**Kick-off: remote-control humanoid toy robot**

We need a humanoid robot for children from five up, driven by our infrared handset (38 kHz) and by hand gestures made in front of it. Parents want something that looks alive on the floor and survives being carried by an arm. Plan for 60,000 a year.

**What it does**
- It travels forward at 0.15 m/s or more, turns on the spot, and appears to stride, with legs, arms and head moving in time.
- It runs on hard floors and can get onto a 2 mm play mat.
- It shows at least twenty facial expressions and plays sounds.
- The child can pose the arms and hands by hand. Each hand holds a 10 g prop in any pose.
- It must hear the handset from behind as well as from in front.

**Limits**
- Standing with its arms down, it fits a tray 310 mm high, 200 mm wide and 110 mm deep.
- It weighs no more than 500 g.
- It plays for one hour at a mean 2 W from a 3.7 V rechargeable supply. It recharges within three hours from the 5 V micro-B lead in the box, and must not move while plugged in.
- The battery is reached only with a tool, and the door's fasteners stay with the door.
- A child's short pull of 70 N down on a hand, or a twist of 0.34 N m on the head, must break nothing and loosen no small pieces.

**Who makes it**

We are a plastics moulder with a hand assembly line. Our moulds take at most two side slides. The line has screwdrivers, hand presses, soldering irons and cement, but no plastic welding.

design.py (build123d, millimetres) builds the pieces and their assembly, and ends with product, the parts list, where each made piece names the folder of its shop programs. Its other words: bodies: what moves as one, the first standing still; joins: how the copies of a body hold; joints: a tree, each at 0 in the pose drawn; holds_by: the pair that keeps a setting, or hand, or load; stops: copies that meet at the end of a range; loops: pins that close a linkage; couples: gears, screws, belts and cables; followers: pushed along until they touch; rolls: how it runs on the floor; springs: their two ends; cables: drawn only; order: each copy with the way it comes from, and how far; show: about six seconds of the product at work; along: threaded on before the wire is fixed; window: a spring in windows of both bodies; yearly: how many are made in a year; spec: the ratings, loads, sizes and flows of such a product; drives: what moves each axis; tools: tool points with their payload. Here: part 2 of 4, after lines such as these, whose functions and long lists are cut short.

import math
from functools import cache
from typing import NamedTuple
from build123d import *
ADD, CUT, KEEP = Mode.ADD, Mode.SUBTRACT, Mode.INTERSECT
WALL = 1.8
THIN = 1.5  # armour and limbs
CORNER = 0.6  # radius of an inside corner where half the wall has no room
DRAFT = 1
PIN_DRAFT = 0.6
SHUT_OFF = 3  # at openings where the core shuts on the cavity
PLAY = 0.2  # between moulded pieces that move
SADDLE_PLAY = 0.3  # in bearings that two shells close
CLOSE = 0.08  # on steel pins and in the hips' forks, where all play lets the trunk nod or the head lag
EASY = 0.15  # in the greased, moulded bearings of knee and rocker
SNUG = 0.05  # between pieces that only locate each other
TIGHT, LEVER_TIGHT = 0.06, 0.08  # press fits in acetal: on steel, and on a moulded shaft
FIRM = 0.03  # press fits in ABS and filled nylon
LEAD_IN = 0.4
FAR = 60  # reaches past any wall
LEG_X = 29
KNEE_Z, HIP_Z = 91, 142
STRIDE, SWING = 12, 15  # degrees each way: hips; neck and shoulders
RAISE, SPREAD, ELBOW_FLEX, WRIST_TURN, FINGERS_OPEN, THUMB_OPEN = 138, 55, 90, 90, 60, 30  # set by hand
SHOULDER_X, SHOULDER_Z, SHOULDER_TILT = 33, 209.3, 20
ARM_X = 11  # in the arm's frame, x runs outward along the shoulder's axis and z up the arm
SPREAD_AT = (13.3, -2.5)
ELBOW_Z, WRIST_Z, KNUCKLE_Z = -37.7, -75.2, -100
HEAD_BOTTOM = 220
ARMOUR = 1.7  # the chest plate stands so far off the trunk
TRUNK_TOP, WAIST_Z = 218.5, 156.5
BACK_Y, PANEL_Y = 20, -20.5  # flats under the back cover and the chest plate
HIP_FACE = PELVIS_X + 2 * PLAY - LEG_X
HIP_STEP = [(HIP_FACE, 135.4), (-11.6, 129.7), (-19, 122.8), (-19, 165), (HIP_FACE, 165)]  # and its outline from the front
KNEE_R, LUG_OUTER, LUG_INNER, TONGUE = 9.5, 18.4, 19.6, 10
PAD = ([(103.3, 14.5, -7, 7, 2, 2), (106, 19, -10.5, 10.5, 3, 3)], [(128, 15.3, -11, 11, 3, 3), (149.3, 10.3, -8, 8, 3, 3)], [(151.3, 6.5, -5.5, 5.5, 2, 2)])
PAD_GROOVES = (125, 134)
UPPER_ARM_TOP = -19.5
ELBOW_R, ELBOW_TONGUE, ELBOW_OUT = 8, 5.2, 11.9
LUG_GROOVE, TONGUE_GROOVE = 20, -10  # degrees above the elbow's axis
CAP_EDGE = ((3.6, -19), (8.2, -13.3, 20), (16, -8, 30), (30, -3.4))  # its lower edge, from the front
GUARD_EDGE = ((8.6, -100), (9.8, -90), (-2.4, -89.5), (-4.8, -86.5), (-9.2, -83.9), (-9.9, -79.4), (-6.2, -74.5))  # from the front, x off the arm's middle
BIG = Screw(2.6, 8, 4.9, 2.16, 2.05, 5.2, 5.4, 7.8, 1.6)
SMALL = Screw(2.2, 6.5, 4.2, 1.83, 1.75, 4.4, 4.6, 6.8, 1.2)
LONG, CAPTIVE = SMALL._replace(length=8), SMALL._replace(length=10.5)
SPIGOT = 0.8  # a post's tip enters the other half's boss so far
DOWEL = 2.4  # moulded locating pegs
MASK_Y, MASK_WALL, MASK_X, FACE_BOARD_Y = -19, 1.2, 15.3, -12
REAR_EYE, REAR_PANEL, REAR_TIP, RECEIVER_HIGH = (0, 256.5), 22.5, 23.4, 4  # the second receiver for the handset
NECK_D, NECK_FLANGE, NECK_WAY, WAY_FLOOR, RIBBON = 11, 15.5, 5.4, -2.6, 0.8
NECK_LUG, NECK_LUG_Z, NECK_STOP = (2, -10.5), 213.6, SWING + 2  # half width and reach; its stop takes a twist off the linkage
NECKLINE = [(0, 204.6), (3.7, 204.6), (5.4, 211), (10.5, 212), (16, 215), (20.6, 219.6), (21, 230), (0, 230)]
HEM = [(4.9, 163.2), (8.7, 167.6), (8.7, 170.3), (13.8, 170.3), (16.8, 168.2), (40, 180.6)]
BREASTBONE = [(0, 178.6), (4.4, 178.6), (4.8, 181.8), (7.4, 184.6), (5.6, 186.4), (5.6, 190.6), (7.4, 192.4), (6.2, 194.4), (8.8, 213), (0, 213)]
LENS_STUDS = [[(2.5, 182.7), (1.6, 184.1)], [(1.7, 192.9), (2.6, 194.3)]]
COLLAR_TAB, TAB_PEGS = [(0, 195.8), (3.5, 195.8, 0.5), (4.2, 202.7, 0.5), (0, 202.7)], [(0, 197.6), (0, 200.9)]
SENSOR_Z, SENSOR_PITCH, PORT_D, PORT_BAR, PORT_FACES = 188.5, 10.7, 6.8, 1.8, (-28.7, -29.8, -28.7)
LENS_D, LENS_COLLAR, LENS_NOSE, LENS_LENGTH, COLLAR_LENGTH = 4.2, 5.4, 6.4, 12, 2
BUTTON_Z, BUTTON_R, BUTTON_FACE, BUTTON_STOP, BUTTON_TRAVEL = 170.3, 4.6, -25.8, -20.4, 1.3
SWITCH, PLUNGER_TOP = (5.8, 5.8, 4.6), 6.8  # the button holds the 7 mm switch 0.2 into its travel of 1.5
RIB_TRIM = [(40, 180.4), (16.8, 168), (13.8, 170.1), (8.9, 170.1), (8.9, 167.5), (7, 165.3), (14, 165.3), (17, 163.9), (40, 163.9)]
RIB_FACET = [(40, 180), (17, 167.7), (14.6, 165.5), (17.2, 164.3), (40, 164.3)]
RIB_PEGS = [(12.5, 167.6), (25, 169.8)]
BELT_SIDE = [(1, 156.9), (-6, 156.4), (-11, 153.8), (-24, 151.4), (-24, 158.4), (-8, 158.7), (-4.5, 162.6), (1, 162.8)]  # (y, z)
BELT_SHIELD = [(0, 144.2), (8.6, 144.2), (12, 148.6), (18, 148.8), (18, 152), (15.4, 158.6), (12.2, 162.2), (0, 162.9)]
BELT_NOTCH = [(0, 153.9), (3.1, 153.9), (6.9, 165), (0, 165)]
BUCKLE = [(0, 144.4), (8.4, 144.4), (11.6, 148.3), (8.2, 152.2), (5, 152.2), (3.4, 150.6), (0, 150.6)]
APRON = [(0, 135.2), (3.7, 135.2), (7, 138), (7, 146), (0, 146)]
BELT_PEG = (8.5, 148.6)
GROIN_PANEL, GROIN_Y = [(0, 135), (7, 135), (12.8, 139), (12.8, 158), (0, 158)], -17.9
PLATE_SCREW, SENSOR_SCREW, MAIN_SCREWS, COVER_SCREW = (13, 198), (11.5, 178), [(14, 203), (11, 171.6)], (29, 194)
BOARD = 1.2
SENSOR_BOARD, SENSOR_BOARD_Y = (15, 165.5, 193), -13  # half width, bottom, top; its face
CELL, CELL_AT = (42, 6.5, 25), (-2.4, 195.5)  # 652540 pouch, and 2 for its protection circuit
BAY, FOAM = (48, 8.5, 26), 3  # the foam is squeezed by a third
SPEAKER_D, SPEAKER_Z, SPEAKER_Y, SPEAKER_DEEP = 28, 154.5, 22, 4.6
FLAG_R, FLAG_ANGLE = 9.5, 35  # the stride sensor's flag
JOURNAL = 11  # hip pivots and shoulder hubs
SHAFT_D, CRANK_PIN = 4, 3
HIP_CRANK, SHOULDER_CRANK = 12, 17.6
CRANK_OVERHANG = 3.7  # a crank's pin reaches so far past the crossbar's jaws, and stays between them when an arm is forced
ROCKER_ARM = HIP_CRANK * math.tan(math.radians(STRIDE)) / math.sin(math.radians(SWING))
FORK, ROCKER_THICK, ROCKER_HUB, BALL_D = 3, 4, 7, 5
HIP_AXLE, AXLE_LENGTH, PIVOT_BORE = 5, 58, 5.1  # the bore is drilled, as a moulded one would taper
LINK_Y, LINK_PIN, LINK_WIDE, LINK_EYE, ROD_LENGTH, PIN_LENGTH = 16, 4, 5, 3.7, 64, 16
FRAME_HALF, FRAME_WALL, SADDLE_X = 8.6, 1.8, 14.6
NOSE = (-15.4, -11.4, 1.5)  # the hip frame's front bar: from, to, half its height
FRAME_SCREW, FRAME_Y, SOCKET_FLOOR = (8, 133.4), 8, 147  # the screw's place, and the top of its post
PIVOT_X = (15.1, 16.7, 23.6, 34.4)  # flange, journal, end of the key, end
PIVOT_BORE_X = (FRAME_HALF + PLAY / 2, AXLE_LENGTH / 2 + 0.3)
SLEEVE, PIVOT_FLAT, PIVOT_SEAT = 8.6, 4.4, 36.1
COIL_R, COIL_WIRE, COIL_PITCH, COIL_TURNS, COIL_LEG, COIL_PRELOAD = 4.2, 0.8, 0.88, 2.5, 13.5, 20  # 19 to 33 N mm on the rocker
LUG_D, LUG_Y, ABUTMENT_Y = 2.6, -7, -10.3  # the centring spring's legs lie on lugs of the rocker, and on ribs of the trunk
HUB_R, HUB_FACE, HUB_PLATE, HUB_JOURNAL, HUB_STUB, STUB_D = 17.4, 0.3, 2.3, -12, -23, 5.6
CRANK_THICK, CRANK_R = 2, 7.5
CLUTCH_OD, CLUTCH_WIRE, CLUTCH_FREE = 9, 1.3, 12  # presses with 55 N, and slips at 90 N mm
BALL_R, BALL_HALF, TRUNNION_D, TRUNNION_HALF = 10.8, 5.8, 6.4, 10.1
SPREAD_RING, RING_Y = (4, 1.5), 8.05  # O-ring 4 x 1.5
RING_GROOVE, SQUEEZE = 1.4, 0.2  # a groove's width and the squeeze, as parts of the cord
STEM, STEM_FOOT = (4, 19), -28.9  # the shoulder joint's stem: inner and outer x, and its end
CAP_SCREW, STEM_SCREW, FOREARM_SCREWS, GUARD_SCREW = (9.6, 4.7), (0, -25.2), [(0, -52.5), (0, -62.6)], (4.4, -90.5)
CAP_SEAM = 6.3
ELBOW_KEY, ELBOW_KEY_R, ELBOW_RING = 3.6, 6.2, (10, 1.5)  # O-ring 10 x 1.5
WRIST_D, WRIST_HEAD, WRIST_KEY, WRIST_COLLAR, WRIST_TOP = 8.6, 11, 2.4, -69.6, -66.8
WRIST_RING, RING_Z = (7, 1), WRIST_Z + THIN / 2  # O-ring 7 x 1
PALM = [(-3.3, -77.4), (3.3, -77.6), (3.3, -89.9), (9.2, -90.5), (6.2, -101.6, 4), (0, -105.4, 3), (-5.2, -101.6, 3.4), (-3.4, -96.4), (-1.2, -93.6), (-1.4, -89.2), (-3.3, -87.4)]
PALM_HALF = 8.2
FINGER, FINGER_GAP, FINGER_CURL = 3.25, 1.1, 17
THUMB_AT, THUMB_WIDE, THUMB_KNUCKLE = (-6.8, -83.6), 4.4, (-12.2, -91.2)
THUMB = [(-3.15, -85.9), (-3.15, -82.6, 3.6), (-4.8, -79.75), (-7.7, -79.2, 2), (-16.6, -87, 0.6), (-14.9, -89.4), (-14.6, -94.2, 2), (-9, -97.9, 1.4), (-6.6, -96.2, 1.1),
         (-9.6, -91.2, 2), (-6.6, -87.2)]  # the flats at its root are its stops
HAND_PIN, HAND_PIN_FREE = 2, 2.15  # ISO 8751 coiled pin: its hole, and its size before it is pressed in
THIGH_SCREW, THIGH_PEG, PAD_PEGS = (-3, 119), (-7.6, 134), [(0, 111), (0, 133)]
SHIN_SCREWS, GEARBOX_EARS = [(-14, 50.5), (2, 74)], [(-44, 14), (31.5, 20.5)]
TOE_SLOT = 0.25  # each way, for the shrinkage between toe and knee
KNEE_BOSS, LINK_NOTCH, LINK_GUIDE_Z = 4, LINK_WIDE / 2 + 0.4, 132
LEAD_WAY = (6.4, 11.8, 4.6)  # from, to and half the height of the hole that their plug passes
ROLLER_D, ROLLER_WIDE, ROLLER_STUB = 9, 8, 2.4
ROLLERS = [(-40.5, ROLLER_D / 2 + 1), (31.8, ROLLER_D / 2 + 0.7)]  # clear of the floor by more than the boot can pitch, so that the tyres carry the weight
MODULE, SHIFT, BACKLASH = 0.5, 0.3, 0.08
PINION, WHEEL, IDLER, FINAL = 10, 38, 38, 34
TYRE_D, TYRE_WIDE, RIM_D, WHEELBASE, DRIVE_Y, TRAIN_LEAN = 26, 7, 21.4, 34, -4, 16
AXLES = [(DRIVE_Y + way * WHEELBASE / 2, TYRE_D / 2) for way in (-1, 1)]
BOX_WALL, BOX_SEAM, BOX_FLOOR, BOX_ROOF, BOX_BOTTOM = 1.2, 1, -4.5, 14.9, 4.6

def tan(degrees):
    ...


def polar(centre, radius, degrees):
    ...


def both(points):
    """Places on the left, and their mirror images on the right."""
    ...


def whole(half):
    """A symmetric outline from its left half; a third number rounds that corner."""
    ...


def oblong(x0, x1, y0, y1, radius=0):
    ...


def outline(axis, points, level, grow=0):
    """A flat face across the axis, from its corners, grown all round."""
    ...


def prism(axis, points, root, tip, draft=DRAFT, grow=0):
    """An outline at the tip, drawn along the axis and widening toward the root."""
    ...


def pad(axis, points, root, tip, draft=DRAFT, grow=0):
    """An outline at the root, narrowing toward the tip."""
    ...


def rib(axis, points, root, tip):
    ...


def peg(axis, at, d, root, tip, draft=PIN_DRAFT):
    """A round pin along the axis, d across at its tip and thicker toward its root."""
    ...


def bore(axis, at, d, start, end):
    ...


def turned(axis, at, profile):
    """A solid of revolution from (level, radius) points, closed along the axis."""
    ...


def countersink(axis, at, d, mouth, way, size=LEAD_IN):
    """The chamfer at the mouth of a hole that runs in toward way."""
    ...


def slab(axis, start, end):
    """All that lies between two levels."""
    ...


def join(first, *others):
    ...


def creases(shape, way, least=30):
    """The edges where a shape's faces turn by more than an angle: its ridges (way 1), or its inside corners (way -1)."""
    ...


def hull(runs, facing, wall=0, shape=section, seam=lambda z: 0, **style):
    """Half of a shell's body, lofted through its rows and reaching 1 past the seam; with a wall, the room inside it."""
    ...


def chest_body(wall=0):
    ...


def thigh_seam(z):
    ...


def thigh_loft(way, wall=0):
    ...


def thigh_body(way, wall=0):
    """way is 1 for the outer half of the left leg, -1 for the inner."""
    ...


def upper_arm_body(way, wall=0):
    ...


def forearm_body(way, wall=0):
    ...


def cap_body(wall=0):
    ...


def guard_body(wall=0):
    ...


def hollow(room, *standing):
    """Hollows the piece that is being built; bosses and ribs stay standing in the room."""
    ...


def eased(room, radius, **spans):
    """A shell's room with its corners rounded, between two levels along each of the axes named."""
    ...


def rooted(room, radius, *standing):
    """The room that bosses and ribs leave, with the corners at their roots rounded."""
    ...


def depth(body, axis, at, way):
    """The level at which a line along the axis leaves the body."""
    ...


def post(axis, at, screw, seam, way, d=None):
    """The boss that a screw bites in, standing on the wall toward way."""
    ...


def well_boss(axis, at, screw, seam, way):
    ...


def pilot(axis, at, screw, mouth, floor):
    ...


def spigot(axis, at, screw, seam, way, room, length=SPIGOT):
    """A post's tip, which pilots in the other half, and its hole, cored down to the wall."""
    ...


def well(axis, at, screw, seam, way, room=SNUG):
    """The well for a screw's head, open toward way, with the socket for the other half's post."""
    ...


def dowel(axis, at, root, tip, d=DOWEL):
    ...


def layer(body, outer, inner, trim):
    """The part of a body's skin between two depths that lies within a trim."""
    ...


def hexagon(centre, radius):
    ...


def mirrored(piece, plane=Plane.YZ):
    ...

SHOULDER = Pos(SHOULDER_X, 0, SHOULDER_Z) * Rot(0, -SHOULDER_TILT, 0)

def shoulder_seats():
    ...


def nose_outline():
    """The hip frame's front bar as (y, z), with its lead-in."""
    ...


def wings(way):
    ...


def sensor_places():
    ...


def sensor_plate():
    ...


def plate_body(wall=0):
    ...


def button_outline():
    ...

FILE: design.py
def make_chest_plate():
    """Breastplate, midriff and shoulder fins, with openings for the sensors and the button."""
    with BuildPart() as plate:
        add(plate_body() & slab("Y", -FAR, 0))
        add(chest_body(-0.5) & prism("Y", whole(BREASTBONE), -22.5, -35))
        add(chest_body(-1.1) & prism("Y", whole([(0, 162), (3.7, 162), (8.4, 167.7), (8.4, BUTTON_Z), (0, BUTTON_Z)]), -15, -35))
        add([chest_body(-1) & prism("Y", whole(stud), -22.5, -35, 10) for stud in LENS_STUDS])
        add(chest_body(-1.3) & peg("Y", (0, SENSOR_Z), PORT_D + 2, -22.5, -35))  # ring round the receiver's port
        add(wings(-1))
        hollow(plate_body(THIN), *(post("Y", at, SMALL, PANEL_Y, -1) for at in both([PLATE_SCREW])),
               *(peg("Y", (side * SENSOR_PITCH / 2, SENSOR_Z + side * 3.2), 2.2, -32, PANEL_Y - 1.2) for side in (1, -1)),  # hold the sensor housing
               *(rib("Y", oblong(side * 3, side * (BUTTON_R + 1.7), BUTTON_Z - 1.5, BUTTON_Z + 1.5), -25, BUTTON_STOP) for side in (1, -1)))
        add(prism("Y", whole([*HEM, (40, 240)]), 1, -40, 0), mode=KEEP)
        add([prism("Y", whole(NECKLINE), -40, 1, 0.5), *shoulder_seats()], mode=CUT)
        add([bore("Y", at, PORT_D + 2 * SNUG, -35, -22) for at in sensor_places()], mode=CUT)
        add(prism("Y", oblong(-SENSOR_PITCH, SENSOR_PITCH, SENSOR_Z - PORT_BAR / 2, SENSOR_Z + PORT_BAR / 2), -35, -22, 0, SNUG), mode=CUT)
        add(prism("Y", button_outline(), -30, -18, 0.5, PLAY / 2), mode=CUT)
        add([bore("Y", at, 1.8 + 2 * SNUG, -35, -22) for at in TAB_PEGS], mode=CUT)
        for at in both([PLATE_SCREW]):
            pilot("Y", at, SMALL, PANEL_Y, depth(chest_body(THIN), "Y", at, -1) - 0.2)
    return plate.part


def make_collar_tab():
    with BuildPart() as tab:
        add(layer(chest_body, -1.9, -0.55, pad("Y", whole(COLLAR_TAB), -27, -33, 3)))
        add([dowel("Y", at, depth(chest_body(-0.55), "Y", at, -1) - 0.7, -25.4, 1.8) for at in TAB_PEGS])
    return tab.part


def lens_seat(at, tip, way):
    """The bore for a lens that looks toward way: a shoulder, and a seat where its collar is cemented."""
    level, r, seat = lambda deep: tip - way * deep, LENS_D / 2 + SNUG, LENS_COLLAR / 2 + SNUG
    return turned("Y", at, [(level(-2), r), (level(LENS_NOSE), r + 0.1), (level(LENS_NOSE), seat), (level(LENS_NOSE + 10), seat + 10 * tan(DRAFT))])


def lens_tips():
    return [(at, face + 0.3) for at, face in zip(sensor_places(), PORT_FACES)]


def receiver_room(grow=0):
    return rib("Y", oblong(-4.3 - grow, 4.3 + grow, SENSOR_Z - 3.1 - grow, SENSOR_Z + 3.1 + grow, 1), SENSOR_BOARD_Y + 1, PANEL_Y + 1.4 - grow)


def make_sensor_housing():
    """Opaque: a tube for each emitter and for the receiver runs from the board to the chest's face, so that no light crosses inside."""
    r, base, foot = PORT_D / 2, PANEL_Y - 1.2, SENSOR_BOARD_Y
    with BuildPart() as housing:
        add(prism("Y", sensor_plate(), PANEL_Y, base, 0))
        add(rib("Y", oblong(-SENSOR_PITCH, SENSOR_PITCH, SENSOR_Z - PORT_BAR / 2 + 0.1, SENSOR_Z + PORT_BAR / 2 - 0.1), base, PORT_FACES[0] + 0.1))
        add([turned("Y", at, [(base, r + 0.04), (face + 0.3, r - 0.03), (face, r - 0.3)]) for at, face in zip(sensor_places(), PORT_FACES)])
        add([peg("Y", at, LENS_COLLAR + 2.4, PANEL_Y, foot) for at in both([(SENSOR_PITCH, SENSOR_Z)])])
        add(rib("Y", oblong(-5.5, 5.5, SENSOR_Z - 4.3, SENSOR_Z + 4.3, 2), PANEL_Y, foot))
        add([receiver_room(), *(lens_seat(at, tip, -1) for at, tip in lens_tips())], mode=CUT)
    return housing.part


def make_lens(length):
    """A light pipe with a domed nose and a collar, along z from its tip."""
    r, collar = LENS_D / 2, LENS_NOSE + COLLAR_LENGTH
    with BuildPart() as lens:
        with BuildSketch(Plane.XZ):
            with BuildLine():
                TangentArc((0, 0), (r, -0.9), tangent=(1, 0))
                Polyline((r, -0.9), (r + 0.06, -LENS_NOSE), (LENS_COLLAR / 2, -LENS_NOSE), (LENS_COLLAR / 2, -collar), (r + 0.06, -collar),
                         (r + 0.06 - (length - collar) * tan(PIN_DRAFT), -length), (0, -length), (0, 0))
            make_face()
        revolve(axis=Axis.Z)
        add(slab("X", LENS_COLLAR / 2 - 0.5, FAR), mode=CUT)  # a flat for the gate's scar
    return lens.part


def make_sensor_lens():
    return make_lens(LENS_LENGTH)


def make_rear_lens():
    """Brings the handset's light from behind and above to the receiver on the face board."""
    return make_lens(REAR_TIP - (FACE_BOARD_Y + BOARD + RECEIVER_HIGH + 0.4))


def make_power_button():
    """A hexagonal cap; its lugs lie behind the chest plate."""
    back = BUTTON_STOP + 1
    with BuildPart() as button:
        add(prism("Y", button_outline(), back, BUTTON_FACE + 0.5, 0.5, -0.05))
        add(pad("Y", button_outline(), BUTTON_FACE + 0.5, BUTTON_FACE, 45, -0.05))
        add(prism("Y", oblong(-BUTTON_R - 1.6, BUTTON_R + 1.6, BUTTON_Z - 1.5, BUTTON_Z + 1.5), BUTTON_STOP, back, 0))
        add(prism("Y", button_outline(), back + 1, BUTTON_FACE + 1.5, grow=-1.3), mode=CUT)
        add(peg("Y", (0, BUTTON_Z), 2.6, BUTTON_FACE + 1, SENSOR_BOARD_Y - PLUNGER_TOP))  # presses the switch
    return button.part


def make_left_rib_trim():
    with BuildPart() as trim:
        add(layer(chest_body, -0.15, ARMOUR - 0.1, prism("Y", RIB_TRIM, 0, -30, 0)))
        add(layer(chest_body, -0.7, 0.5, prism("Y", RIB_FACET, 0, -30, 0)))
        for at in RIB_PEGS:
            inside = depth(chest_body(ARMOUR), "Y", at, -1)
            add(dowel("Y", at, inside - 0.9, inside + 3.2))
    return trim.part


def make_right_rib_trim():
    return mirrored(make_left_rib_trim())


def make_belt_plate():
    """Band, shield, buckle and apron in one."""
    back = GROIN_Y - SNUG
    band = prism("X", BELT_SIDE, -40, 40, 0)
    with BuildPart() as belt:
        add(layer(chest_body, -0.1, ARMOUR - 0.1, band) & slab("Y", -FAR, 0))
        add((prism("Y", whole(BELT_SHIELD), back - 0.3, -15, 0) & band) - chest_body(ARMOUR / 2))
        add(pad("Y", whole(BELT_SHIELD), back - 0.3, back - 2.9, 20))
        add(pad("Y", whole(BUCKLE), back, back - 3.7, 12))
        add(pad("Y", whole(APRON), back, back - 2, 12))
        add(prism("Y", whole(BELT_NOTCH), -25, -15, 3), mode=CUT)
        add(prism("Y", whole(GROIN_PANEL), -9, back, 6, PLAY), mode=CUT)
        add([dowel("Y", at, back - 1, back + 3) for at in both([BELT_PEG])])
    return belt.part


def cover_body(wall=0):
    (wide, deep, high), z = BAY, CELL_AT[1]
    bay = prism("Y", oblong(-wide / 2, wide / 2, z - high / 2, z + high / 2, 1.5), BACK_Y - 1, BACK_Y + deep + THIN - wall, grow=THIN - wall)
    return bay if wall else bay & pad("Y", oblong(-wide / 2, wide / 2, z - high / 2, z + high / 2, 1.5), BACK_Y - 2, BACK_Y + deep + 2, 45, deep + THIN + 2.3 + 0.3)


def make_back_cover():
    """Holds the cell against the trunk; the holes in its ears are narrower than its screws' thread, and keep them."""
    x, z = COVER_SCREW
    with BuildPart() as cover:
        add(cover_body() & slab("Y", BACK_Y, FAR))
        add(prism("Y", oblong(-x - 3, x + 3, z - 3.4, z + 3.4, 3), BACK_Y, BACK_Y + THIN, 0))
        hollow(cover_body(THIN))
        fillet(creases(cover.part, -1), THIN / 2)
        top = BACK_Y + BAY[1] + THIN
        add([pad("Y", oblong(-17, 17, CELL_AT[1] + k * 5.5 - 1.3, CELL_AT[1] + k * 5.5 + 1.3, 1.2), top, top + 0.6, 25) for k in (-1, 0, 1)])  # grip ribs
        add([bore("Y", at, CAPTIVE.pilot, BACK_Y - 1, BACK_Y + 3) for at in both([COVER_SCREW])], mode=CUT)
    return cover.part


def make_cell_pad():
    with BuildPart() as foam:
        with BuildSketch():
            RectangleRounded(CELL[0] - 4, CELL[2] - 4, 2)
        extrude(amount=FOAM)
    return foam.part


# ==== Linkage ====
CRANK_REACH = (SHOULDER_CRANK * (1 - math.sin(math.radians(SHOULDER_TILT))) - SHOULDER_X) / math.cos(math.radians(SHOULDER_TILT))
CROSSBAR_Z = (SHOULDER * Pos(CRANK_REACH, 0, -SHOULDER_CRANK)).position.Z
ROCKER_Z = HIP_Z + HIP_CRANK
ROCKER_FOOT = ROCKER_Z - ROCKER_THICK / 2
HUB_LENGTH = 7
ROCKER_TOP = ROCKER_FOOT + HUB_LENGTH + 0.5
COIL_Z = ROCKER_Z + (ROCKER_THICK + COIL_WIRE) / 2 + SNUG
ROCKER_SEAT, CROSSBAR_SEAT = (SHAFT_D, 1.4), (5.4, SHAFT_D / 2 + SNUG)  # diameter, and the flat's distance from the axis


def flatted(seat, low, high, less=0):
    """A seat with one flat, so that its lever goes on one way only."""
    d, flat = seat
    return bore("Z", (0, 0), d - less, low, high) & slab("Y", -FAR, flat - less / 2)


def lever_seat(seat, top):
    """On the rocker shaft, chamfered at its lower end."""
    d, low = seat[0], top - HUB_LENGTH
    return flatted(seat, low, top) & turned("Z", (0, 0), [(low, d / 2 - 0.6), (low + 1.2, d / 2 + 0.6), (top, d / 2 + 0.6)])


def lever_hole(seat, top, bottom):
    return [flatted(seat, bottom - 1, top + 1, LEVER_TIGHT), countersink("Z", (0, 0), seat[0], top, -1, 0.3)]


def wire_way():
    return rib("Y", oblong(-NECK_WAY / 2, NECK_WAY / 2, TRUNK_TOP - 6.5, HEAD_BOTTOM + 6, 1.5), 12, WAY_FLOOR)


def make_rocker_shaft():
    """Runs from the hips to the head; its top is the neck. Only the trunk's front holds it down, so that it can be lowered into the back."""
    r, flange, low, bar = NECK_D / 2, NECK_FLANGE / 2, TRUNK_TOP - WALL - 0.45, CROSSBAR_Z + FORK / 2
    with BuildPart() as shaft:
        add(turned("Z", (0, 0), [(ROCKER_TOP, SHAFT_D / 2), (bar, SHAFT_D / 2), (bar, 3.8), (bar + 1.5, 3.7), (bar + 1.6, SHAFT_D / 2), (low - 6.3, SHAFT_D / 2), (low - 6, r),
                                 (TRUNK_TOP + SNUG, r), (TRUNK_TOP + SNUG, flange + 0.8), (HEAD_BOTTOM, flange + 0.8),
                                 (HEAD_BOTTOM, r - 0.5), (HEAD_BOTTOM + WALL + PLAY, r - 0.5), (HEAD_BOTTOM + WALL + PLAY, flange), (HEAD_BOTTOM + WALL + 1.6, flange)]))
        add(bore("Z", (0, 0), NECK_FLANGE, low - 1.4, low) & slab("Y", -FAR, 0))
        add(prism("Z", hexagon((0, 0), r + 1), HEAD_BOTTOM, HEAD_BOTTOM + WALL + PLAY, 0, -SNUG))  # keys the head
        add(rib("Y", oblong(-NECK_LUG[0], NECK_LUG[0], NECK_LUG_Z, low - 0.1), -4, NECK_LUG[1]))
        add([lever_seat(ROCKER_SEAT, ROCKER_TOP), lever_seat(CROSSBAR_SEAT, bar)])
        add(wire_way(), mode=CUT)
    return shaft.part


def make_hip_rocker():
    """Its foot turns in the hip frame, and a ball at each end lies in a hip pivot's fork. The centring spring lies round its hub, with a leg on each lug."""
    x, r, half, top, foot = COIL_R + (COIL_WIRE + LUG_D) / 2, LUG_D / 2, ROCKER_THICK / 2, ROCKER_TOP - ROCKER_Z, SOCKET_FLOOR + 0.3 - ROCKER_Z
    plate = whole([(x + r + 0.2, LUG_Y - r - 0.2, r), (x + r + 0.2, -5.2, r), (4.8, -3.4), (4.8, -1.6), (ROCKER_ARM - 1.2, -1.4), (ROCKER_ARM - 1.2, 1.4), (4.8, 1.6), (4.8, 4.8, 3)])
    with BuildPart() as rocker:
        add([pad("Z", plate, 0, way * half, PIN_DRAFT) for way in (1, -1)])
        add([Pos(side * ROCKER_ARM, 0, 0) * Solid.make_sphere(BALL_D / 2) & slab("Z", -half, half) for side in (1, -1)])
        add(peg("Z", (0, 0), ROCKER_HUB, 0, top))
        add(turned("Z", (0, 0), [(0, ROCKER_HUB / 2), (foot + LEAD_IN, ROCKER_HUB / 2), (foot, ROCKER_HUB / 2 - LEAD_IN)]))
        add([peg("Z", (side * x, LUG_Y), LUG_D - 0.1, half, half + 4.6) for side in (1, -1)])
        add([*lever_hole(ROCKER_SEAT, top, -half), peg("Z", (0, 0), SHAFT_D + PLAY, foot - 1, -half)], mode=CUT)
    return rocker.part


def make_crossbar():
    """Round jaws straddle a crank pin at each end. Its flag covers the stride sensor on one side of the middle."""
    arm, jaw, gap = SHOULDER_CRANK, 2.8, CRANK_PIN + 1.5 * PLAY
    wide, low = gap / 2 + jaw + 0.3, FORK / 2 - HUB_LENGTH
    with BuildPart() as crossbar:
        with BuildSketch(Plane.XY.offset(-FORK / 2)):
            Circle(FLAG_R)
            Polygon((0, 0), polar((0, 0), 2 * FLAG_R, 90 - FLAG_ANGLE), (0, 2 * FLAG_R), align=None, mode=KEEP)
            Rectangle(2 * arm, 2 * wide)
            with Locations((arm, 0), (-arm, 0)):
                RectangleRounded(2 * (CRANK_OVERHANG + 1.5), gap + 1.6, 1, mode=CUT)
            with GridLocations(2 * arm, gap + jaw + 0.3, 2, 2):
                Circle(jaw / 2 + 0.15)
        extrude(amount=FORK)
        add(peg("Z", (0, 0), CROSSBAR_SEAT[0] + 3, 0, low))
        add(lever_hole(CROSSBAR_SEAT, FORK / 2, low), mode=CUT)
    return crossbar.part


def frame_bores():
    """For the hip axle and the link rod, chamfered at both ends."""
    bores = []
    for y, d, half in ((0, HIP_AXLE, FRAME_HALF), (LINK_Y, LINK_PIN, SADDLE_X - PLAY)):
        side = [(half - LEAD_IN, (d - FIRM) / 2), (half, d / 2 + LEAD_IN), (FAR, d / 2 + LEAD_IN)]
        bores.append(turned("X", (y, HIP_Z), [*((-x, r) for x, r in reversed(side)), *side]))
    return bores


def rocker_socket():
    top = ROCKER_FOOT - PLAY / 2
    return turned("Z", (0, 0), [(SOCKET_FLOOR, (ROCKER_HUB + EASY) / 2), (top - LEAD_IN, (ROCKER_HUB + EASY) / 2), (top, ROCKER_HUB / 2 + LEAD_IN), (top + 1, ROCKER_HUB / 2 + LEAD_IN)])


def make_hip_frame():
    """Holds the hip axle, the link rod and the rocker's foot in one moulding; its nose lies in the trunk's front, and its finger backs the speaker."""
    (front, back, nose), (x, z), hub, bar, inner = NOSE, FRAME_SCREW, HIP_AXLE + 2 * FRAME_WALL, LINK_PIN + 2 * FRAME_WALL, FRAME_HALF - 2
    cheek = [(front + 0.2, nose - 0.4), (back, nose + 0.6), (-2.5, hub / 2 + 0.9), (2.5, hub / 2 + 0.9), (LINK_Y, bar / 2 - 0.2)]
    cheek = [(y, HIP_Z + up) for y, up in cheek] + [(y, HIP_Z - up) for y, up in reversed(cheek)]
    both_ways = lambda points: join(*(pad("Z", points, HIP_Z, HIP_Z + way * 6, PIN_DRAFT) for way in (1, -1)))
    with BuildPart() as frame:
        add([bore("X", (0, HIP_Z), hub, -FRAME_HALF, FRAME_HALF), bore("X", (LINK_Y, HIP_Z), bar, PLAY - SADDLE_X, SADDLE_X - PLAY)])
        add([both_ways(oblong(side * inner, side * (FRAME_HALF - 0.1), front, LINK_Y + 1)) & prism("X", cheek, -FAR, FAR, 0) for side in (1, -1)])
        add(prism("X", nose_outline(), -inner - 1, inner + 1, 0))
        add(peg("Z", (0, 0), ROCKER_HUB + 3.2, HIP_Z, ROCKER_FOOT - PLAY / 2))
        add(rib("Z", oblong(-2.5, 2.5, SPEAKER_Y - SPEAKER_DEEP - 2, SPEAKER_Y - SPEAKER_DEEP - 0.1), HIP_Z, SPEAKER_Z - 3))
        for side in (1, -1):
            add(pad("Z", oblong(side * (x - 3.1), side * (x + 3.1), FRAME_Y - FRAME_WALL, FRAME_Y), HIP_Z, z - 2.2, 0.5, (HIP_Z - z) * tan(0.5)))
            add(prism("Y", oblong(side * x - SMALL.d / 2 - 0.1, side * x + SMALL.d / 2 + 0.1, z - 5, z + SMALL.d / 2 + 0.1, SMALL.d / 2), 4, FRAME_Y + 1, 0), mode=CUT)
        add([*frame_bores(), rocker_socket()], mode=CUT)
    return frame.part


def crank_arm(radius, length):
    """The web from a crank's disc out to its pin, as (y, z)."""
    way = math.copysign(1, length)
    return [(-radius, 0), (radius, 0), (2.4, length + way * 2.4, 2), (-2.4, length + way * 2.4, 2)]


def crank_pin(at, root, tip):
    """With a thicker root."""
    return [dowel("X", at, root, tip, CRANK_PIN), peg("X", at, CRANK_PIN + 0.9, root, root - 3.5, 5)]


def pivot_key(grow=0):
    """Three flats on the hip pivot's journal, which clock it in the thigh."""
    face, end = HIP_FACE + LEG_X, PIVOT_X[2]
    flats = oblong(-PIVOT_FLAT, PIVOT_FLAT, -JOURNAL, PIVOT_FLAT)
    return pad("X", flats, face, end, PIN_DRAFT, grow) & peg("X", (0, 0), JOURNAL - 0.3 + 2 * grow, face, end)


def pivot_end(root, grow=0):
    return peg("X", (0, 0), SLEEVE - 0.3 + 2 * grow, root, PIVOT_X[3])


def make_hip_pivot():
    """A long sleeve on the hip axle, held by both halves of the thigh; its fork works the hip rocker."""
    flange, journal, key, end = PIVOT_X
    (start, floor), high, slot = PIVOT_BORE_X, HIP_CRANK + ROCKER_THICK / 2 + 0.3, (BALL_D + CLOSE) / 2
    with BuildPart() as pivot:
        add(turned("X", (0, 0), [(start, SLEEVE / 2 - 0.1), (flange, SLEEVE / 2), (flange, 7.2), (journal, 7.2), (journal, JOURNAL / 2), (HIP_FACE + LEG_X, JOURNAL / 2 - 0.04)]))
        add([pivot_key(), pivot_end(key - 1) & turned("X", (0, 0), [(key - 1, SLEEVE), (end - SLEEVE / 2 - 0.7, SLEEVE), (end, SLEEVE / 2 - 0.7)])])
        add(prism("X", oblong(-slot - 2.5, slot + 2.5, 0, high + 0.2, 1), flange, journal, 0))
        for side in (1, -1):
            prong = [(side * slot, 2.4), (side * (slot + 1.2), 1.4), (side * (slot + 2.2), 4), (side * (slot + 2.2), high), (side * (slot + LEAD_IN), high), (side * slot, high - 2 * LEAD_IN)]
            add(prism("X", prong, flange, start, 0.5, (start - ROCKER_ARM) * tan(0.5)))
        add([turned("X", (0, 0), [(start, PIVOT_BORE / 2), (floor, PIVOT_BORE / 2), (floor + PIVOT_BORE / 2 * tan(31), 0)]), countersink("X", (0, 0), PIVOT_BORE, start, 1)], mode=CUT)
        pilot("X", (0, 0), SMALL, end, floor)
    return pivot.part


def make_centring_spring():
    """A hairpin: whichever way the rocker turns, a lug winds one leg in while the trunk holds the other."""
    with BuildPart() as spring:
        with BuildLine() as path:
            coil = Helix(COIL_PITCH, COIL_TURNS * COIL_PITCH, COIL_R)
            for end in (0, 1):
                Line(coil @ end, coil @ end - Vector(0, COIL_LEG, 0))
        with BuildSketch(Plane((COIL_R, -COIL_LEG, 0), z_dir=(0, 1, 0))):
            Circle(COIL_WIRE / 2)
        sweep(path=path.wire(), is_frenet=True)
    return spring.part


def make_shoulder_crank():
    """Runs loose on the hub's stub, and drives it by friction."""
    inner = HUB_JOURNAL - CRANK_THICK
    with BuildPart() as crank:
        with BuildSketch(Plane.YZ.offset(inner)):
            Circle(CRANK_R)
            add(outline("Z", crank_arm(6, -SHOULDER_CRANK), 0))
            Circle((STUB_D + PLAY) / 2, mode=CUT)
        extrude(amount=CRANK_THICK, dir=(1, 0, 0))
        add(crank_pin((0, -SHOULDER_CRANK), inner, CRANK_REACH - CRANK_OVERHANG))
    return crank.part


CLUTCH_LENGTH = HUB_JOURNAL - CRANK_THICK - HUB_STUB


def make_clutch_spring():
    with BuildPart() as spring:
        with BuildSketch():
            Circle(CLUTCH_OD / 2)
            Circle(CLUTCH_OD / 2 - CLUTCH_WIRE, mode=CUT)
        extrude(amount=CLUTCH_LENGTH)
    return spring.part


# ==== Arms ====
def grooved(start, middle, end, radius, ring):
    """The profile of a pivot with a groove for its friction ring."""
    near, far = (middle + way * RING_GROOVE * ring[1] / 2 for way in (-1, 1))
    return [(start, radius), (near, radius), (near, ring[0] / 2), (far, ring[0] / 2), (far, radius), (end, radius)]


def trunnion_seat():
    return bore("Y", SPREAD_AT, TRUNNION_D, -TRUNNION_HALF - 0.3, TRUNNION_HALF + 0.3)


def cheeks(root, high):
    """The two walls in hub or cap that the shoulder joint's trunnions lie in."""
    x, z = SPREAD_AT
    return [rib("X", oblong(side * (BALL_HALF + 0.35), side * TRUNNION_HALF, z - 4.8, z + high), root, x) for side in (1, -1)]


def make_shoulder_hub():
    """The shoulder's journal, with the plate and cheeks that carry the arm."""
    r, stub, (x, z), ledge, gusset = JOURNAL / 2, STUB_D / 2, SPREAD_AT, STEM[0] - SNUG, BALL_HALF + 2.6
    with BuildPart() as hub:
        add(turned("X", (0, 0), [(HUB_STUB, stub - 0.35), (HUB_STUB + 0.3, stub - 0.1), (HUB_JOURNAL, stub), (HUB_JOURNAL, r - 0.12), (HUB_FACE, r), (HUB_FACE, HUB_R), (HUB_PLATE, HUB_R)]))
        add([*cheeks(HUB_PLATE, 4.3), *(peg("X", at, SMALL.boss, HUB_PLATE, CAP_SEAM) for at in both([CAP_SCREW]))])
        add(prism("X", whole([(5.4, -14.3), (gusset, -12.3), (gusset, -11.4)]), HUB_PLATE, ledge))  # the closed arm rests on it
        slope = prism("Y", [(HUB_FACE, -12.2), (ledge - 0.1, -12.2), (x - 1, z - 4.6), (HUB_FACE, z - 4.6)], -FAR, FAR, 0)
        add([rib("X", oblong(side * (BALL_HALF + 0.35), side * (gusset - 0.2), -13, z), HUB_PLATE, x) & slope for side in (1, -1)])  # tie it to the cheeks
        add([peg("X", (0, 0), JOURNAL - 5, HUB_PLATE + 1, HUB_JOURNAL + WALL), trunnion_seat()], mode=CUT)
        for at in both([CAP_SCREW]):
            well("X", at, SMALL, CAP_SEAM, -1)
        pilot("X", (0, 0), BIG, HUB_STUB, HUB_JOURNAL - 0.2)
    return hub.part


def cap_opening():
    return prism("Y", [*CAP_EDGE, (40, -30), (3.6, -30)], -30, 30, 0) + prism("X", oblong(-BALL_HALF - SNUG, BALL_HALF + SNUG, -25, -12.5), 20, 0, SHUT_OFF)


def make_shoulder_cap():
    """The dome over the shoulder; it shuts the trunnions in, and its edge stops the spread."""
    room, (y, z) = cap_body(THIN), CAP_SCREW
    braces = [rib("X", oblong(side * y, side * 18, z - 0.6, z + 0.6), 32, CAP_SEAM + PLAY) for side in (1, -1)]
    with BuildPart() as cap:
        add(cap_body() & slab("X", HUB_PLATE, FAR))
        hollow(room, *cheeks(32, 6.3), *braces, *(post("X", at, SMALL, CAP_SEAM, 1) for at in both([CAP_SCREW])))
        add([cap_opening(), trunnion_seat()], mode=CUT)
        for at in both([CAP_SCREW]):
            spigot("X", at, SMALL, CAP_SEAM, 1, room)
    return cap.part


def joint_room(grow=0):
    x, z = SPREAD_AT
    stem = prism("X", oblong(-3.7, 3.7, UPPER_ARM_TOP - THIN + WALL + 0.3, z, 1), -2, STEM[1] - WALL + grow, grow=grow)
    return join(stem, prism("X", oblong(-3.6, 3.6, z - 7, z + 7, 1), -2, x + 8.9, grow=grow) & bore("Y", (x - 30, z), 2 * (BALL_R + 30 - 4.4 + grow), -6, 6))


def stem_pockets():
    """On both sides of the stem's web, for the bosses of the upper arm's screw."""
    pocket = oblong(-3.6, 3.6, STEM_FOOT - 2, UPPER_ARM_TOP - THIN - PLAY, 1)
    return [rib("X", pocket, -2, ARM_X + SNUG), rib("X", pocket, 25, SPREAD_AT[0])]


def make_shoulder_joint():
    """Ball, trunnions and the stem that the upper arm closes round."""
    (x, z), (inner, outer), foot = SPREAD_AT, STEM, STEM_FOOT
    lean = (x - inner + 2) * tan(DRAFT)
    with BuildPart() as joint:
        add(turned("Y", SPREAD_AT, [(-BALL_HALF - 1, BALL_R - 2.6), (-BALL_HALF + 1.6, BALL_R - 0.3), (0, BALL_R), (BALL_HALF - 1.6, BALL_R - 0.3), (BALL_HALF + 1, BALL_R - 2.6)]))
        add(prism("Y", [(inner, z), (inner, foot + lean), (x, foot), (outer, foot + lean), (outer, z)], -7, 7, 0))
        add(prism("Z", [(x, BALL_HALF), (x - 20, BALL_HALF - 20 * tan(DRAFT)), (x - 20, 20 * tan(DRAFT) - BALL_HALF), (x, -BALL_HALF),
                        (x + 20, 20 * tan(DRAFT) - BALL_HALF), (x + 20, BALL_HALF - 20 * tan(DRAFT))], -40, 20, 0), mode=KEEP)
        add([turned("Y", SPREAD_AT, [(way * y, r) for y, r in grooved(0, RING_Y, TRUNNION_HALF, (TRUNNION_D - PLAY / 2) / 2, SPREAD_RING)]) for way in (1, -1)])
        add([joint_room(), *stem_pockets()], mode=CUT)
        add(bore("X", STEM_SCREW, SMALL.post + 2 * SNUG + 0.06, 0, FAR), mode=CUT)
    return joint.part


def elbow_slot(way):
    """The friction ring presses the forearm's tongue onto the outer half."""
    return peg("X", (0, ELBOW_Z), 2 * (ELBOW_R + 0.3), -way, way * (ELBOW_TONGUE + PLAY * (way < 0)), SHUT_OFF)


def elbow_grooves(way, angle, start):
    """Across the front and the back of a lug or of the tongue."""
    return [peg("X", polar((0, ELBOW_Z), ELBOW_R + 0.1, turn), 0.9, way * 15, way * start) for turn in (angle, 180 - angle)]


def stem_edge(way):
    return (STEM[1] if way > 0 else STEM[0]) - ARM_X + way * SNUG


def stem_slot(way):
    return prism("X", oblong(-BALL_HALF - SNUG, BALL_HALF + SNUG, UPPER_ARM_TOP - THIN - 0.2, UPPER_ARM_TOP + 2), -way, stem_edge(way), SHUT_OFF)


def stem_pad(way):
    """Bears on the stem's end, as the slot bears on its root."""
    return rib("X", oblong(-12, 12, STEM_FOOT + 0.5, STEM_FOOT + 2.3), way * 15, stem_edge(way))

def elbow_key(angle):
    """The rib on the elbow's post as (y, z), at an angle from upright."""
    half, (y, z) = ELBOW_KEY / 2, (0, ELBOW_Z)
    turn = lambda across, along: polar(polar((y, z), along, 90 - angle), across, -angle)
    return [turn(-half, 0), turn(half, 0), turn(half, ELBOW_R - 0.5), turn(-half, ELBOW_R - 0.5)]


def make_left_upper_arm_outer():
    """Its post is the elbow's pivot; the rib on the post stops the forearm."""
    room, elbow, key = upper_arm_body(1, THIN), (0, ELBOW_Z), rib("X", elbow_key(ELBOW_FLEX / 2), ELBOW_OUT, 0.5)
    with BuildPart() as arm:
        add(upper_arm_body(1) & slab("X", 0, FAR))
        hollow(room, post("X", STEM_SCREW, SMALL, 0, 1), stem_pad(1), key)
        add([elbow_slot(1), stem_slot(1), *elbow_grooves(1, LUG_GROOVE, ELBOW_TONGUE - 1)], mode=CUT)
        add([peg("X", elbow, SMALL.boss, ELBOW_OUT - 1, 0), key & peg("X", elbow, 2 * ELBOW_KEY_R, ELBOW_TONGUE + 1, 0)])
        for at in (STEM_SCREW, elbow):
            spigot("X", at, SMALL, 0, 1, room)
    return arm.part


def make_right_upper_arm_outer():
    return mirrored(make_left_upper_arm_outer(), Plane.XZ)


RING_SEAT = -ELBOW_TONGUE - ELBOW_RING[1] * (1 - SQUEEZE)


def make_upper_arm_inner():
    """Has the seat for the elbow's friction ring."""
    elbow = (0, ELBOW_Z)
    seat = peg("X", elbow, sum(ELBOW_RING) + 2, -15, RING_SEAT) - peg("X", elbow, ELBOW_RING[0] - 0.6, 0, -15)
    with BuildPart() as arm:
        add(upper_arm_body(-1) & slab("X", -FAR, 0))
        hollow(upper_arm_body(-1, THIN), well_boss("X", STEM_SCREW, SMALL, 0, -1), stem_pad(-1), seat)
        add([elbow_slot(-1), stem_slot(-1), *elbow_grooves(-1, LUG_GROOVE, ELBOW_TONGUE - 1)], mode=CUT)
        add(peg("X", elbow, SMALL.boss, 1 - ELBOW_OUT, 0))
        for at in (STEM_SCREW, elbow):
            well("X", at, SMALL, 0, -1)
    return arm.part


def wrist_rib(way):
    return rib("X", oblong(-15, 15, WRIST_COLLAR - 1.4, WRIST_COLLAR - 0.15), way * 15, 0)


def forearm_seats(way):
    return [bore("Z", (0, 0), WRIST_D, WRIST_Z - 1, WRIST_COLLAR + 0.1), peg("X", (0, ELBOW_Z), SMALL.boss + SADDLE_PLAY, way * 8, -way)]


def make_forearm_outer():
    """The ends of the sector in its tongue stop the elbow."""
    room, elbow, ends = forearm_body(1, THIN), (0, ELBOW_Z), [elbow_key(way * ELBOW_FLEX / 2) for way in (1, -1)]
    far = lambda a, b: (2 * b[0] - a[0], 2 * b[1] - a[1])
    sector = prism("X", [ends[0][1], far(*ends[0][1:3]), far(ends[1][0], ends[1][3]), ends[1][0]], 8, -1, PIN_DRAFT, SNUG / 2)
    with BuildPart() as arm:
        add(forearm_body(1) & slab("X", 0, FAR))
        hollow(room, wrist_rib(1), peg("X", elbow, 2 * ELBOW_R - 2.2, 8, 0), *(post("X", at, SMALL, 0, 1) for at in FOREARM_SCREWS))
        add([*forearm_seats(1), *elbow_grooves(1, TONGUE_GROOVE, -1), sector & peg("X", elbow, 2 * ELBOW_KEY_R + 0.5, 8, -1)], mode=CUT)
        for at in FOREARM_SCREWS:
            spigot("X", at, SMALL, 0, 1, room)
    return arm.part


def make_forearm_inner():
    """Two ribs above the wrist stop the hand."""
    stops = [rib("X", oblong(side * (WRIST_HEAD / 2 + 0.3), side * 14, WRIST_COLLAR - 0.5, WRIST_TOP), -15, -WRIST_KEY / 2) for side in (1, -1)]
    with BuildPart() as arm:
        add(forearm_body(-1) & slab("X", -FAR, 0))
        room = eased(forearm_body(-1, THIN), CORNER, X=(-FAR, 0), Z=(ELBOW_Z - 1, ELBOW_Z + ELBOW_R))
        upper, lower = (well_boss("X", at, SMALL, 0, -1) for at in FOREARM_SCREWS)
        hollow(rooted(room, THIN / 2, lower), upper, wrist_rib(-1), *stops)
        add([*forearm_seats(-1), *elbow_grooves(-1, TONGUE_GROOVE, -1)], mode=CUT)
        for at in FOREARM_SCREWS:
            well("X", at, SMALL, 0, -1)
    return arm.part


PALM_FLOOR = 1.1
KNUCKLE_GAP, KNUCKLE_ROOF, KNUCKLE_HEEL = FINGER + FINGER_GAP / 2 + EASY, 4.9, 5.8
HEEL = polar((0, 0), KNUCKLE_HEEL, math.degrees(math.asin(KNUCKLE_ROOF / KNUCKLE_HEEL)) - FINGER_CURL - FINGERS_OPEN)  # meets the palm when the hand is open


def pin_hole(at, half):
    """For a coiled pin, with a lead-in at the face on either side."""
    side = [(half - 0.3, HAND_PIN / 2), (half, HAND_PIN / 2 + 0.3), (FAR, HAND_PIN / 2 + 0.3)]
    return turned("Y", at, [*((-y, r) for y, r in reversed(side)), *side])


def hand_pin_holes():
    return [pin_hole((0, KNUCKLE_Z), PALM_HALF + 1.5), pin_hole(THUMB_AT, 5.2)]


def knuckle_hole():
    return pin_hole((0, 0), FINGER + FINGER_GAP / 2 - 0.02)


def palm_pockets():
    """From the back of the hand: room for the guard's posts, and the wrist's coring."""
    return [rib("X", whole([(3.6, -79.2), (6.7, -83.2), (6.7, GUARD_SCREW[1] - 2.6)]), 10, PALM_FLOOR), rib("X", oblong(-1.2, 1.2, -77.6, WRIST_COLLAR - 0.6), 6, -1.2)]


def make_palm():
    """Wrist peg, thumb fork and knuckle in one."""
    side, (x, z) = whole([(5, -77), (PALM_HALF, -81.5), (PALM_HALF, -107)]), THUMB_AT
    with BuildPart() as palm:
        add(prism("Y", PALM, -10, 10, 0))
        add(join(pad("X", side, 0, 10), pad("X", side, 0, -10)), mode=KEEP)
        add(prism("Y", [(-3, z + 3.7), (x - 3.2, z + 3.4, 3), (x - 3.2, z - 3.4, 3), (-3, z - 3.7)], -6, 6, 0) & pad("X", oblong(-5.3, 5.3, -95, -70), -2, -12))  # thumb's fork
        add(turned("Z", (0, 0), [*grooved(-78.5, RING_Z, WRIST_COLLAR, (WRIST_D - PLAY) / 2, WRIST_RING), (WRIST_COLLAR, WRIST_HEAD / 2), (WRIST_TOP - 0.3, WRIST_HEAD / 2), (WRIST_TOP, 0)]))
        add(prism("X", oblong(-WRIST_KEY / 2, WRIST_KEY / 2, WRIST_COLLAR, WRIST_TOP - 0.3), 4, WRIST_HEAD / 2 + 1.6, 0))  # stops the wrist
        add([turned("Y", (0, KNUCKLE_Z), [(way * y, r) for y, r in ((7, 3.6), (PALM_HALF + 0.3, 3.5), (PALM_HALF + 1.1, 2.6), (PALM_HALF + 1.5, 1.5))]) for way in (1, -1)])
        add(palm_pockets(), mode=CUT)
        add([rib("X", oblong(-KNUCKLE_GAP, KNUCKLE_GAP, -108, KNUCKLE_Z + KNUCKLE_ROOF - SNUG), way * 10, 0) for way in (1, -1)], mode=CUT)  # for the fingers
        add(rib("X", oblong(-THUMB_WIDE / 2 - PLAY / 2, THUMB_WIDE / 2 + PLAY / 2, z - 5, z + 4.6), -12, -3.1), mode=CUT)
        for at in both([GUARD_SCREW]):
            add([bore("X", at, SMALL.d + 0.3, -2, 2), peg("X", at, SMALL.well, -6, PALM_FLOOR - THIN)], mode=CUT)
        add(hand_pin_holes(), mode=CUT)
    return palm.part


def guard_opening():
    r = WRIST_D / 2 + 0.1
    end, mouth = r - r * tan(SHUT_OFF) / 2, r + (12 + r / 2) * tan(SHUT_OFF)
    return [prism("Y", [*GUARD_EDGE, (-20, -74.5), (-20, -99)], -30, 30, 0), prism("Z", [(-12, -mouth), (r, -end, 3.4), (r, end, 3.4), (-12, mouth)], -78, -74, 0)]


def make_hand_guard():
    """The shell over the back of the hand."""
    room = guard_body(THIN)
    with BuildPart() as guard:
        add(guard_body())
        hollow(join(room, *guard_opening()), *(post("X", at, SMALL, PALM_FLOOR, 1) for at in both([GUARD_SCREW])))
        for at in both([GUARD_SCREW]):
            pilot("X", at, SMALL, PALM_FLOOR, depth(room, "X", at, 1))
    return guard.part


def make_fingers():
    """Built about the knuckle, with the fingers along -x."""
    tip = [(-13.8, -4.4, 3.8), (-14.1, 0.02), (-13.8, 4.7, 4)]
    middle = [HEEL, (4.4, 0), (4.1, 4.3, 3.9), (-6.5, 4.9), *reversed(tip), (-1.3, -8, 0.8)]
    outer = [(-5.6, 0), (-6.2, 4.9, 1.2), *reversed(tip), (-6.6, -6, 1.2)]
    with BuildPart() as fingers:
        for k in range(4):
            y = (k - 1.5) * (FINGER + FINGER_GAP)
            plate = oblong(-20, 10, y - FINGER / 2, y + FINGER / 2)
            add(prism("Y", middle if k in (1, 2) else outer, y - 2, y + 2, 0) & join(pad("Z", plate, 0, 6, PIN_DRAFT), pad("Z", plate, 0, -9, PIN_DRAFT)))
        add(prism("Y", [(-6.4, 0), (-6.8, 1.6), (-12.3, 1.6), (-12.7, 0), (-12.3, -1.6), (-6.8, -1.6)], -6, 6, 0))  # web
        add(knuckle_hole(), mode=CUT)
    return fingers.part


def make_thumb():
    with BuildPart() as thumb:
        add([pad("Y", THUMB, 0, way * (THUMB_WIDE / 2 - 0.4), 2) for way in (1, -1)])
        add([pad("Y", THUMB, way * (THUMB_WIDE / 2 - 0.4), way * THUMB_WIDE / 2, 35, -(THUMB_WIDE / 2 - 0.4) * tan(2)) for way in (1, -1)])
        add([peg("Y", THUMB_KNUCKLE, 2.8, way * THUMB_WIDE, way * (THUMB_WIDE / 2 - 0.4), 15) for way in (1, -1)], mode=CUT)  # its mock joint
        add(pin_hole(THUMB_AT, THUMB_WIDE / 2), mode=CUT)
    return thumb.part


# ==== Legs ====
def thigh_side(way):
    """All that lies on one side of the thigh's leaning seam."""
    return prism("Y", [(thigh_seam(50), 50), (way * FAR, 50), (way * FAR, 190), (thigh_seam(190), 190)], -FAR, FAR, 0)


def knee_slot(way):
    r = KNEE_R + 0.6
    return prism("X", [(-r, 78), (28, 78), (28, KNEE_Z + r + 1.6), (-r, KNEE_Z + r + 0.3, r - 0.3)], -3 * way, way * (TONGUE + PLAY), SHUT_OFF)


def thigh_screws():
    """Each screw's place, and the level at which its two bosses meet."""
    return [(at, thigh_seam(at[1]) + 0.3) for at in (THIGH_SCREW, (0, KNEE_Z))]


def knee_post(way, grow=0):
    """Half of the knee's pivot; grown, its bore in the boot."""
    return peg("X", (0, KNEE_Z), BIG.boss + grow, way * ((LUG_OUTER if way > 0 else LUG_INNER) - 1), thigh_screws()[1][1])


def link_window():
    """In the thigh's back; the link's upper eye is seen through it."""
    return prism("X", oblong(LINK_Y - 1, 30, HIP_Z - 7.5, HIP_Z + 7.5), -5, LINK_NOTCH, SHUT_OFF)


ON_HIP = Pos(-LEG_X, 0, HIP_Z)  # the hip pivot's place in the thigh


def make_left_thigh_outer():
    """Takes the hip pivot's end; its lower post is half of the knee's pivot."""
    room, (upper, (knee, seam)), peg_seam, hip = thigh_body(1, THIN), thigh_screws(), thigh_seam(THIGH_PEG[1]), (0, HIP_Z)
    mouth, seat, z, half = AXLE_LENGTH / 2 - 0.4 - LEG_X, PIVOT_SEAT - LEG_X, LINK_GUIDE_Z, LINK_WIDE / 2
    guide = rib("X", oblong(LINK_Y - half - 2.4, 30, z - 0.6, z + 0.6), 20, -half) - rib("X", oblong(LINK_Y - half - 0.6, LINK_Y + half + PLAY, z - 2, z + 2), -5, half + PLAY)
    with BuildPart() as thigh:
        add(thigh_body(1) & thigh_side(1))
        hollow(room, post("X", upper[0], BIG, upper[1], 1), peg("X", THIGH_PEG, 4.6, 20, peg_seam + 0.3), peg("X", hip, SLEEVE + 3.2, 20, mouth),
               guide)  # its notch keeps the link's eye in line with the rod
        add([knee_slot(1), link_window(), ON_HIP * pivot_end(LEG_X - 1, -FIRM / 2), countersink("X", hip, SLEEVE - 0.2, mouth, 1)], mode=CUT)
        add([bore("X", hip, SMALL.d + 0.3, 0, 20), peg("X", hip, SMALL.well, 20, seat)], mode=CUT)
        add(knee_post(1))
        spigot("X", upper[0], BIG, upper[1], 1, room)
        spigot("X", knee, BIG, seam, 1, room)
        add(dowel("X", THIGH_PEG, peg_seam + 1, peg_seam - 2.5))
        add(peg("X", THIGH_PEG, 2.1, 20, peg_seam + 1.8), mode=CUT)
        add([bore("X", at, DOWEL + 2 * SNUG, 5, 20) for at in PAD_PEGS], mode=CUT)
    return thigh.part


def rod_arc():
    """The slot that the link rod sweeps; its ends stop the stride."""
    half = STRIDE - math.degrees(PLAY / LINK_Y) + 0.1
    with BuildPart() as slot:
        with BuildSketch(Plane.YZ.offset(HIP_FACE)):
            with BuildLine(mode=Mode.PRIVATE) as arc:
                CenterArc((0, HIP_Z), LINK_Y, -half, 2 * half)
            SlotArc(arc.wire(), LINK_PIN + 2 * PLAY)
        extrude(amount=4.5, dir=(1, 0, 0), taper=-PIN_DRAFT)
    return slot.part


def make_left_thigh_inner():
    """A thick plate at the hip has the pivot's socket, the way for the motor's plug and the slot for the link rod."""
    (upper, (knee, seam)), peg_seam, top, (near, far, half) = thigh_screws(), thigh_seam(THIGH_PEG[1]), PIVOT_X[2] - LEG_X - PLAY, LEAD_WAY
    plate = [(-6.2, HIP_Z - 7.2, 6), (30, HIP_Z - 7.2), (30, HIP_Z + 7.2), (11, HIP_Z + 7.2), (8, HIP_Z + 6.2), (-6.2, HIP_Z + 6.2, 4)]
    with BuildPart() as thigh:
        add(thigh_body(-1) & thigh_side(-1))
        room = eased(eased(thigh_body(-1, THIN), CORNER, X=(-FAR, top), Z=(HIP_STEP[1][1] - 5, HIP_Z + FAR)), THIN / 2, X=(-FAR, -TONGUE), Z=(0, HIP_STEP[2][1] + 1))
        hollow(room, well_boss("X", upper[0], BIG, upper[1], -1), peg("X", THIGH_PEG, 4.8, -20, peg_seam - 0.3), rib("X", plate, -20, top))
        add([knee_slot(-1), rod_arc(), rib("X", oblong(near, far, HIP_Z - half, HIP_Z + half, 1.5), top + 1, HIP_FACE)], mode=CUT)
        add([ON_HIP * pivot_key(-FIRM / 2), bore("X", THIGH_PEG, DOWEL + 2 * SNUG, HIP_FACE + THIN, 0)], mode=CUT)
        add(knee_post(-1))
        well("X", upper[0], BIG, upper[1], -1)
        well("X", knee, BIG, seam, -1)
    return thigh.part


def make_right_thigh_outer():
    return mirrored(make_left_thigh_outer())


def make_right_thigh_inner():
    return mirrored(make_left_thigh_inner())


def pad_body(wall=0):
    return hull(PAD, "+X", wall, bulge=0.4)


def make_left_thigh_pad():
    with BuildPart() as guard:
        add(pad_body() - thigh_loft(1, -SNUG))
        hollow(pad_body(THIN))
        add([prism("X", oblong(-20, 20, z - 0.3, z + 0.3), 25, 5) - pad_body(0.4) for z in PAD_GROOVES], mode=CUT)
        for at in PAD_PEGS:
            add(dowel("X", at, depth(pad_body(THIN), "X", at, 1) + 0.6, depth(thigh_loft(1), "X", at, 1) - 3))
    return guard.part


def make_right_thigh_pad():
    return mirrored(make_left_thigh_pad())


def make_leg_link():
    """With the thigh it makes a parallelogram that keeps the boot upright."""
    length, half = HIP_Z - KNEE_Z, LINK_WIDE / 2
    with BuildPart() as link:
        with BuildSketch(Plane.YZ):
            with Locations((0, 0), (0, -length)):
                Circle(LINK_EYE)
            with Locations((0, -length / 2)):
                Rectangle(LINK_WIDE, length)
        extrude(amount=half, both=True, taper=DRAFT)
        add([prism("X", oblong(-0.9, 0.9, 6 - length, -6, 0.8), way * 3, way * 1.1, 2) for way in (1, -1)], mode=CUT)
        for eye in ((0, 0), (0, -length)):
            add([bore("X", eye, LINK_PIN + CLOSE, -3, 3), *(countersink("X", eye, LINK_PIN, way * half, -way, 0.5) for way in (1, -1))], mode=CUT)
    return link.part


def boot_slots(way):
    """Openings at the seam: for link and wires in the tongue, for wheels and rollers in the sole."""
    slots = [prism("X", oblong(-3, 25, KNEE_Z + 3.9, KNEE_Z + 12), -way, way * LINK_NOTCH, SHUT_OFF)]
    for at in AXLES:
        slots += [peg("X", at, TYRE_D + 1.4, -way, way * 4.9, SHUT_OFF), peg("X", at, MODULE * (FINAL + 4), -way, way * 8.2, 2)]
    return slots + [peg("X", at, ROLLER_D + 1.2, -way, way * (ROLLER_WIDE / 2 + PLAY), SHUT_OFF) for at in ROLLERS]


def boot_screws():
    return [(at, 0) for at in SHIN_SCREWS] + [(at, -BOX_SEAM) for at in GEARBOX_EARS]


def toe_slot():
    """The socket of the toe's post, drawn out along its line to the link pin."""
    (y, z), wide = GEARBOX_EARS[0], BIG.post + 2 * SNUG
    with BuildPart() as slot:
        with BuildSketch(Plane.YZ), Locations((y, z)):
            SlotOverall(wide + 2 * TOE_SLOT, wide, rotation=math.degrees(math.atan2(KNEE_Z - z, LINK_Y - y)))
        extrude(amount=-BOX_SEAM - SPIGOT)
    return slot.part
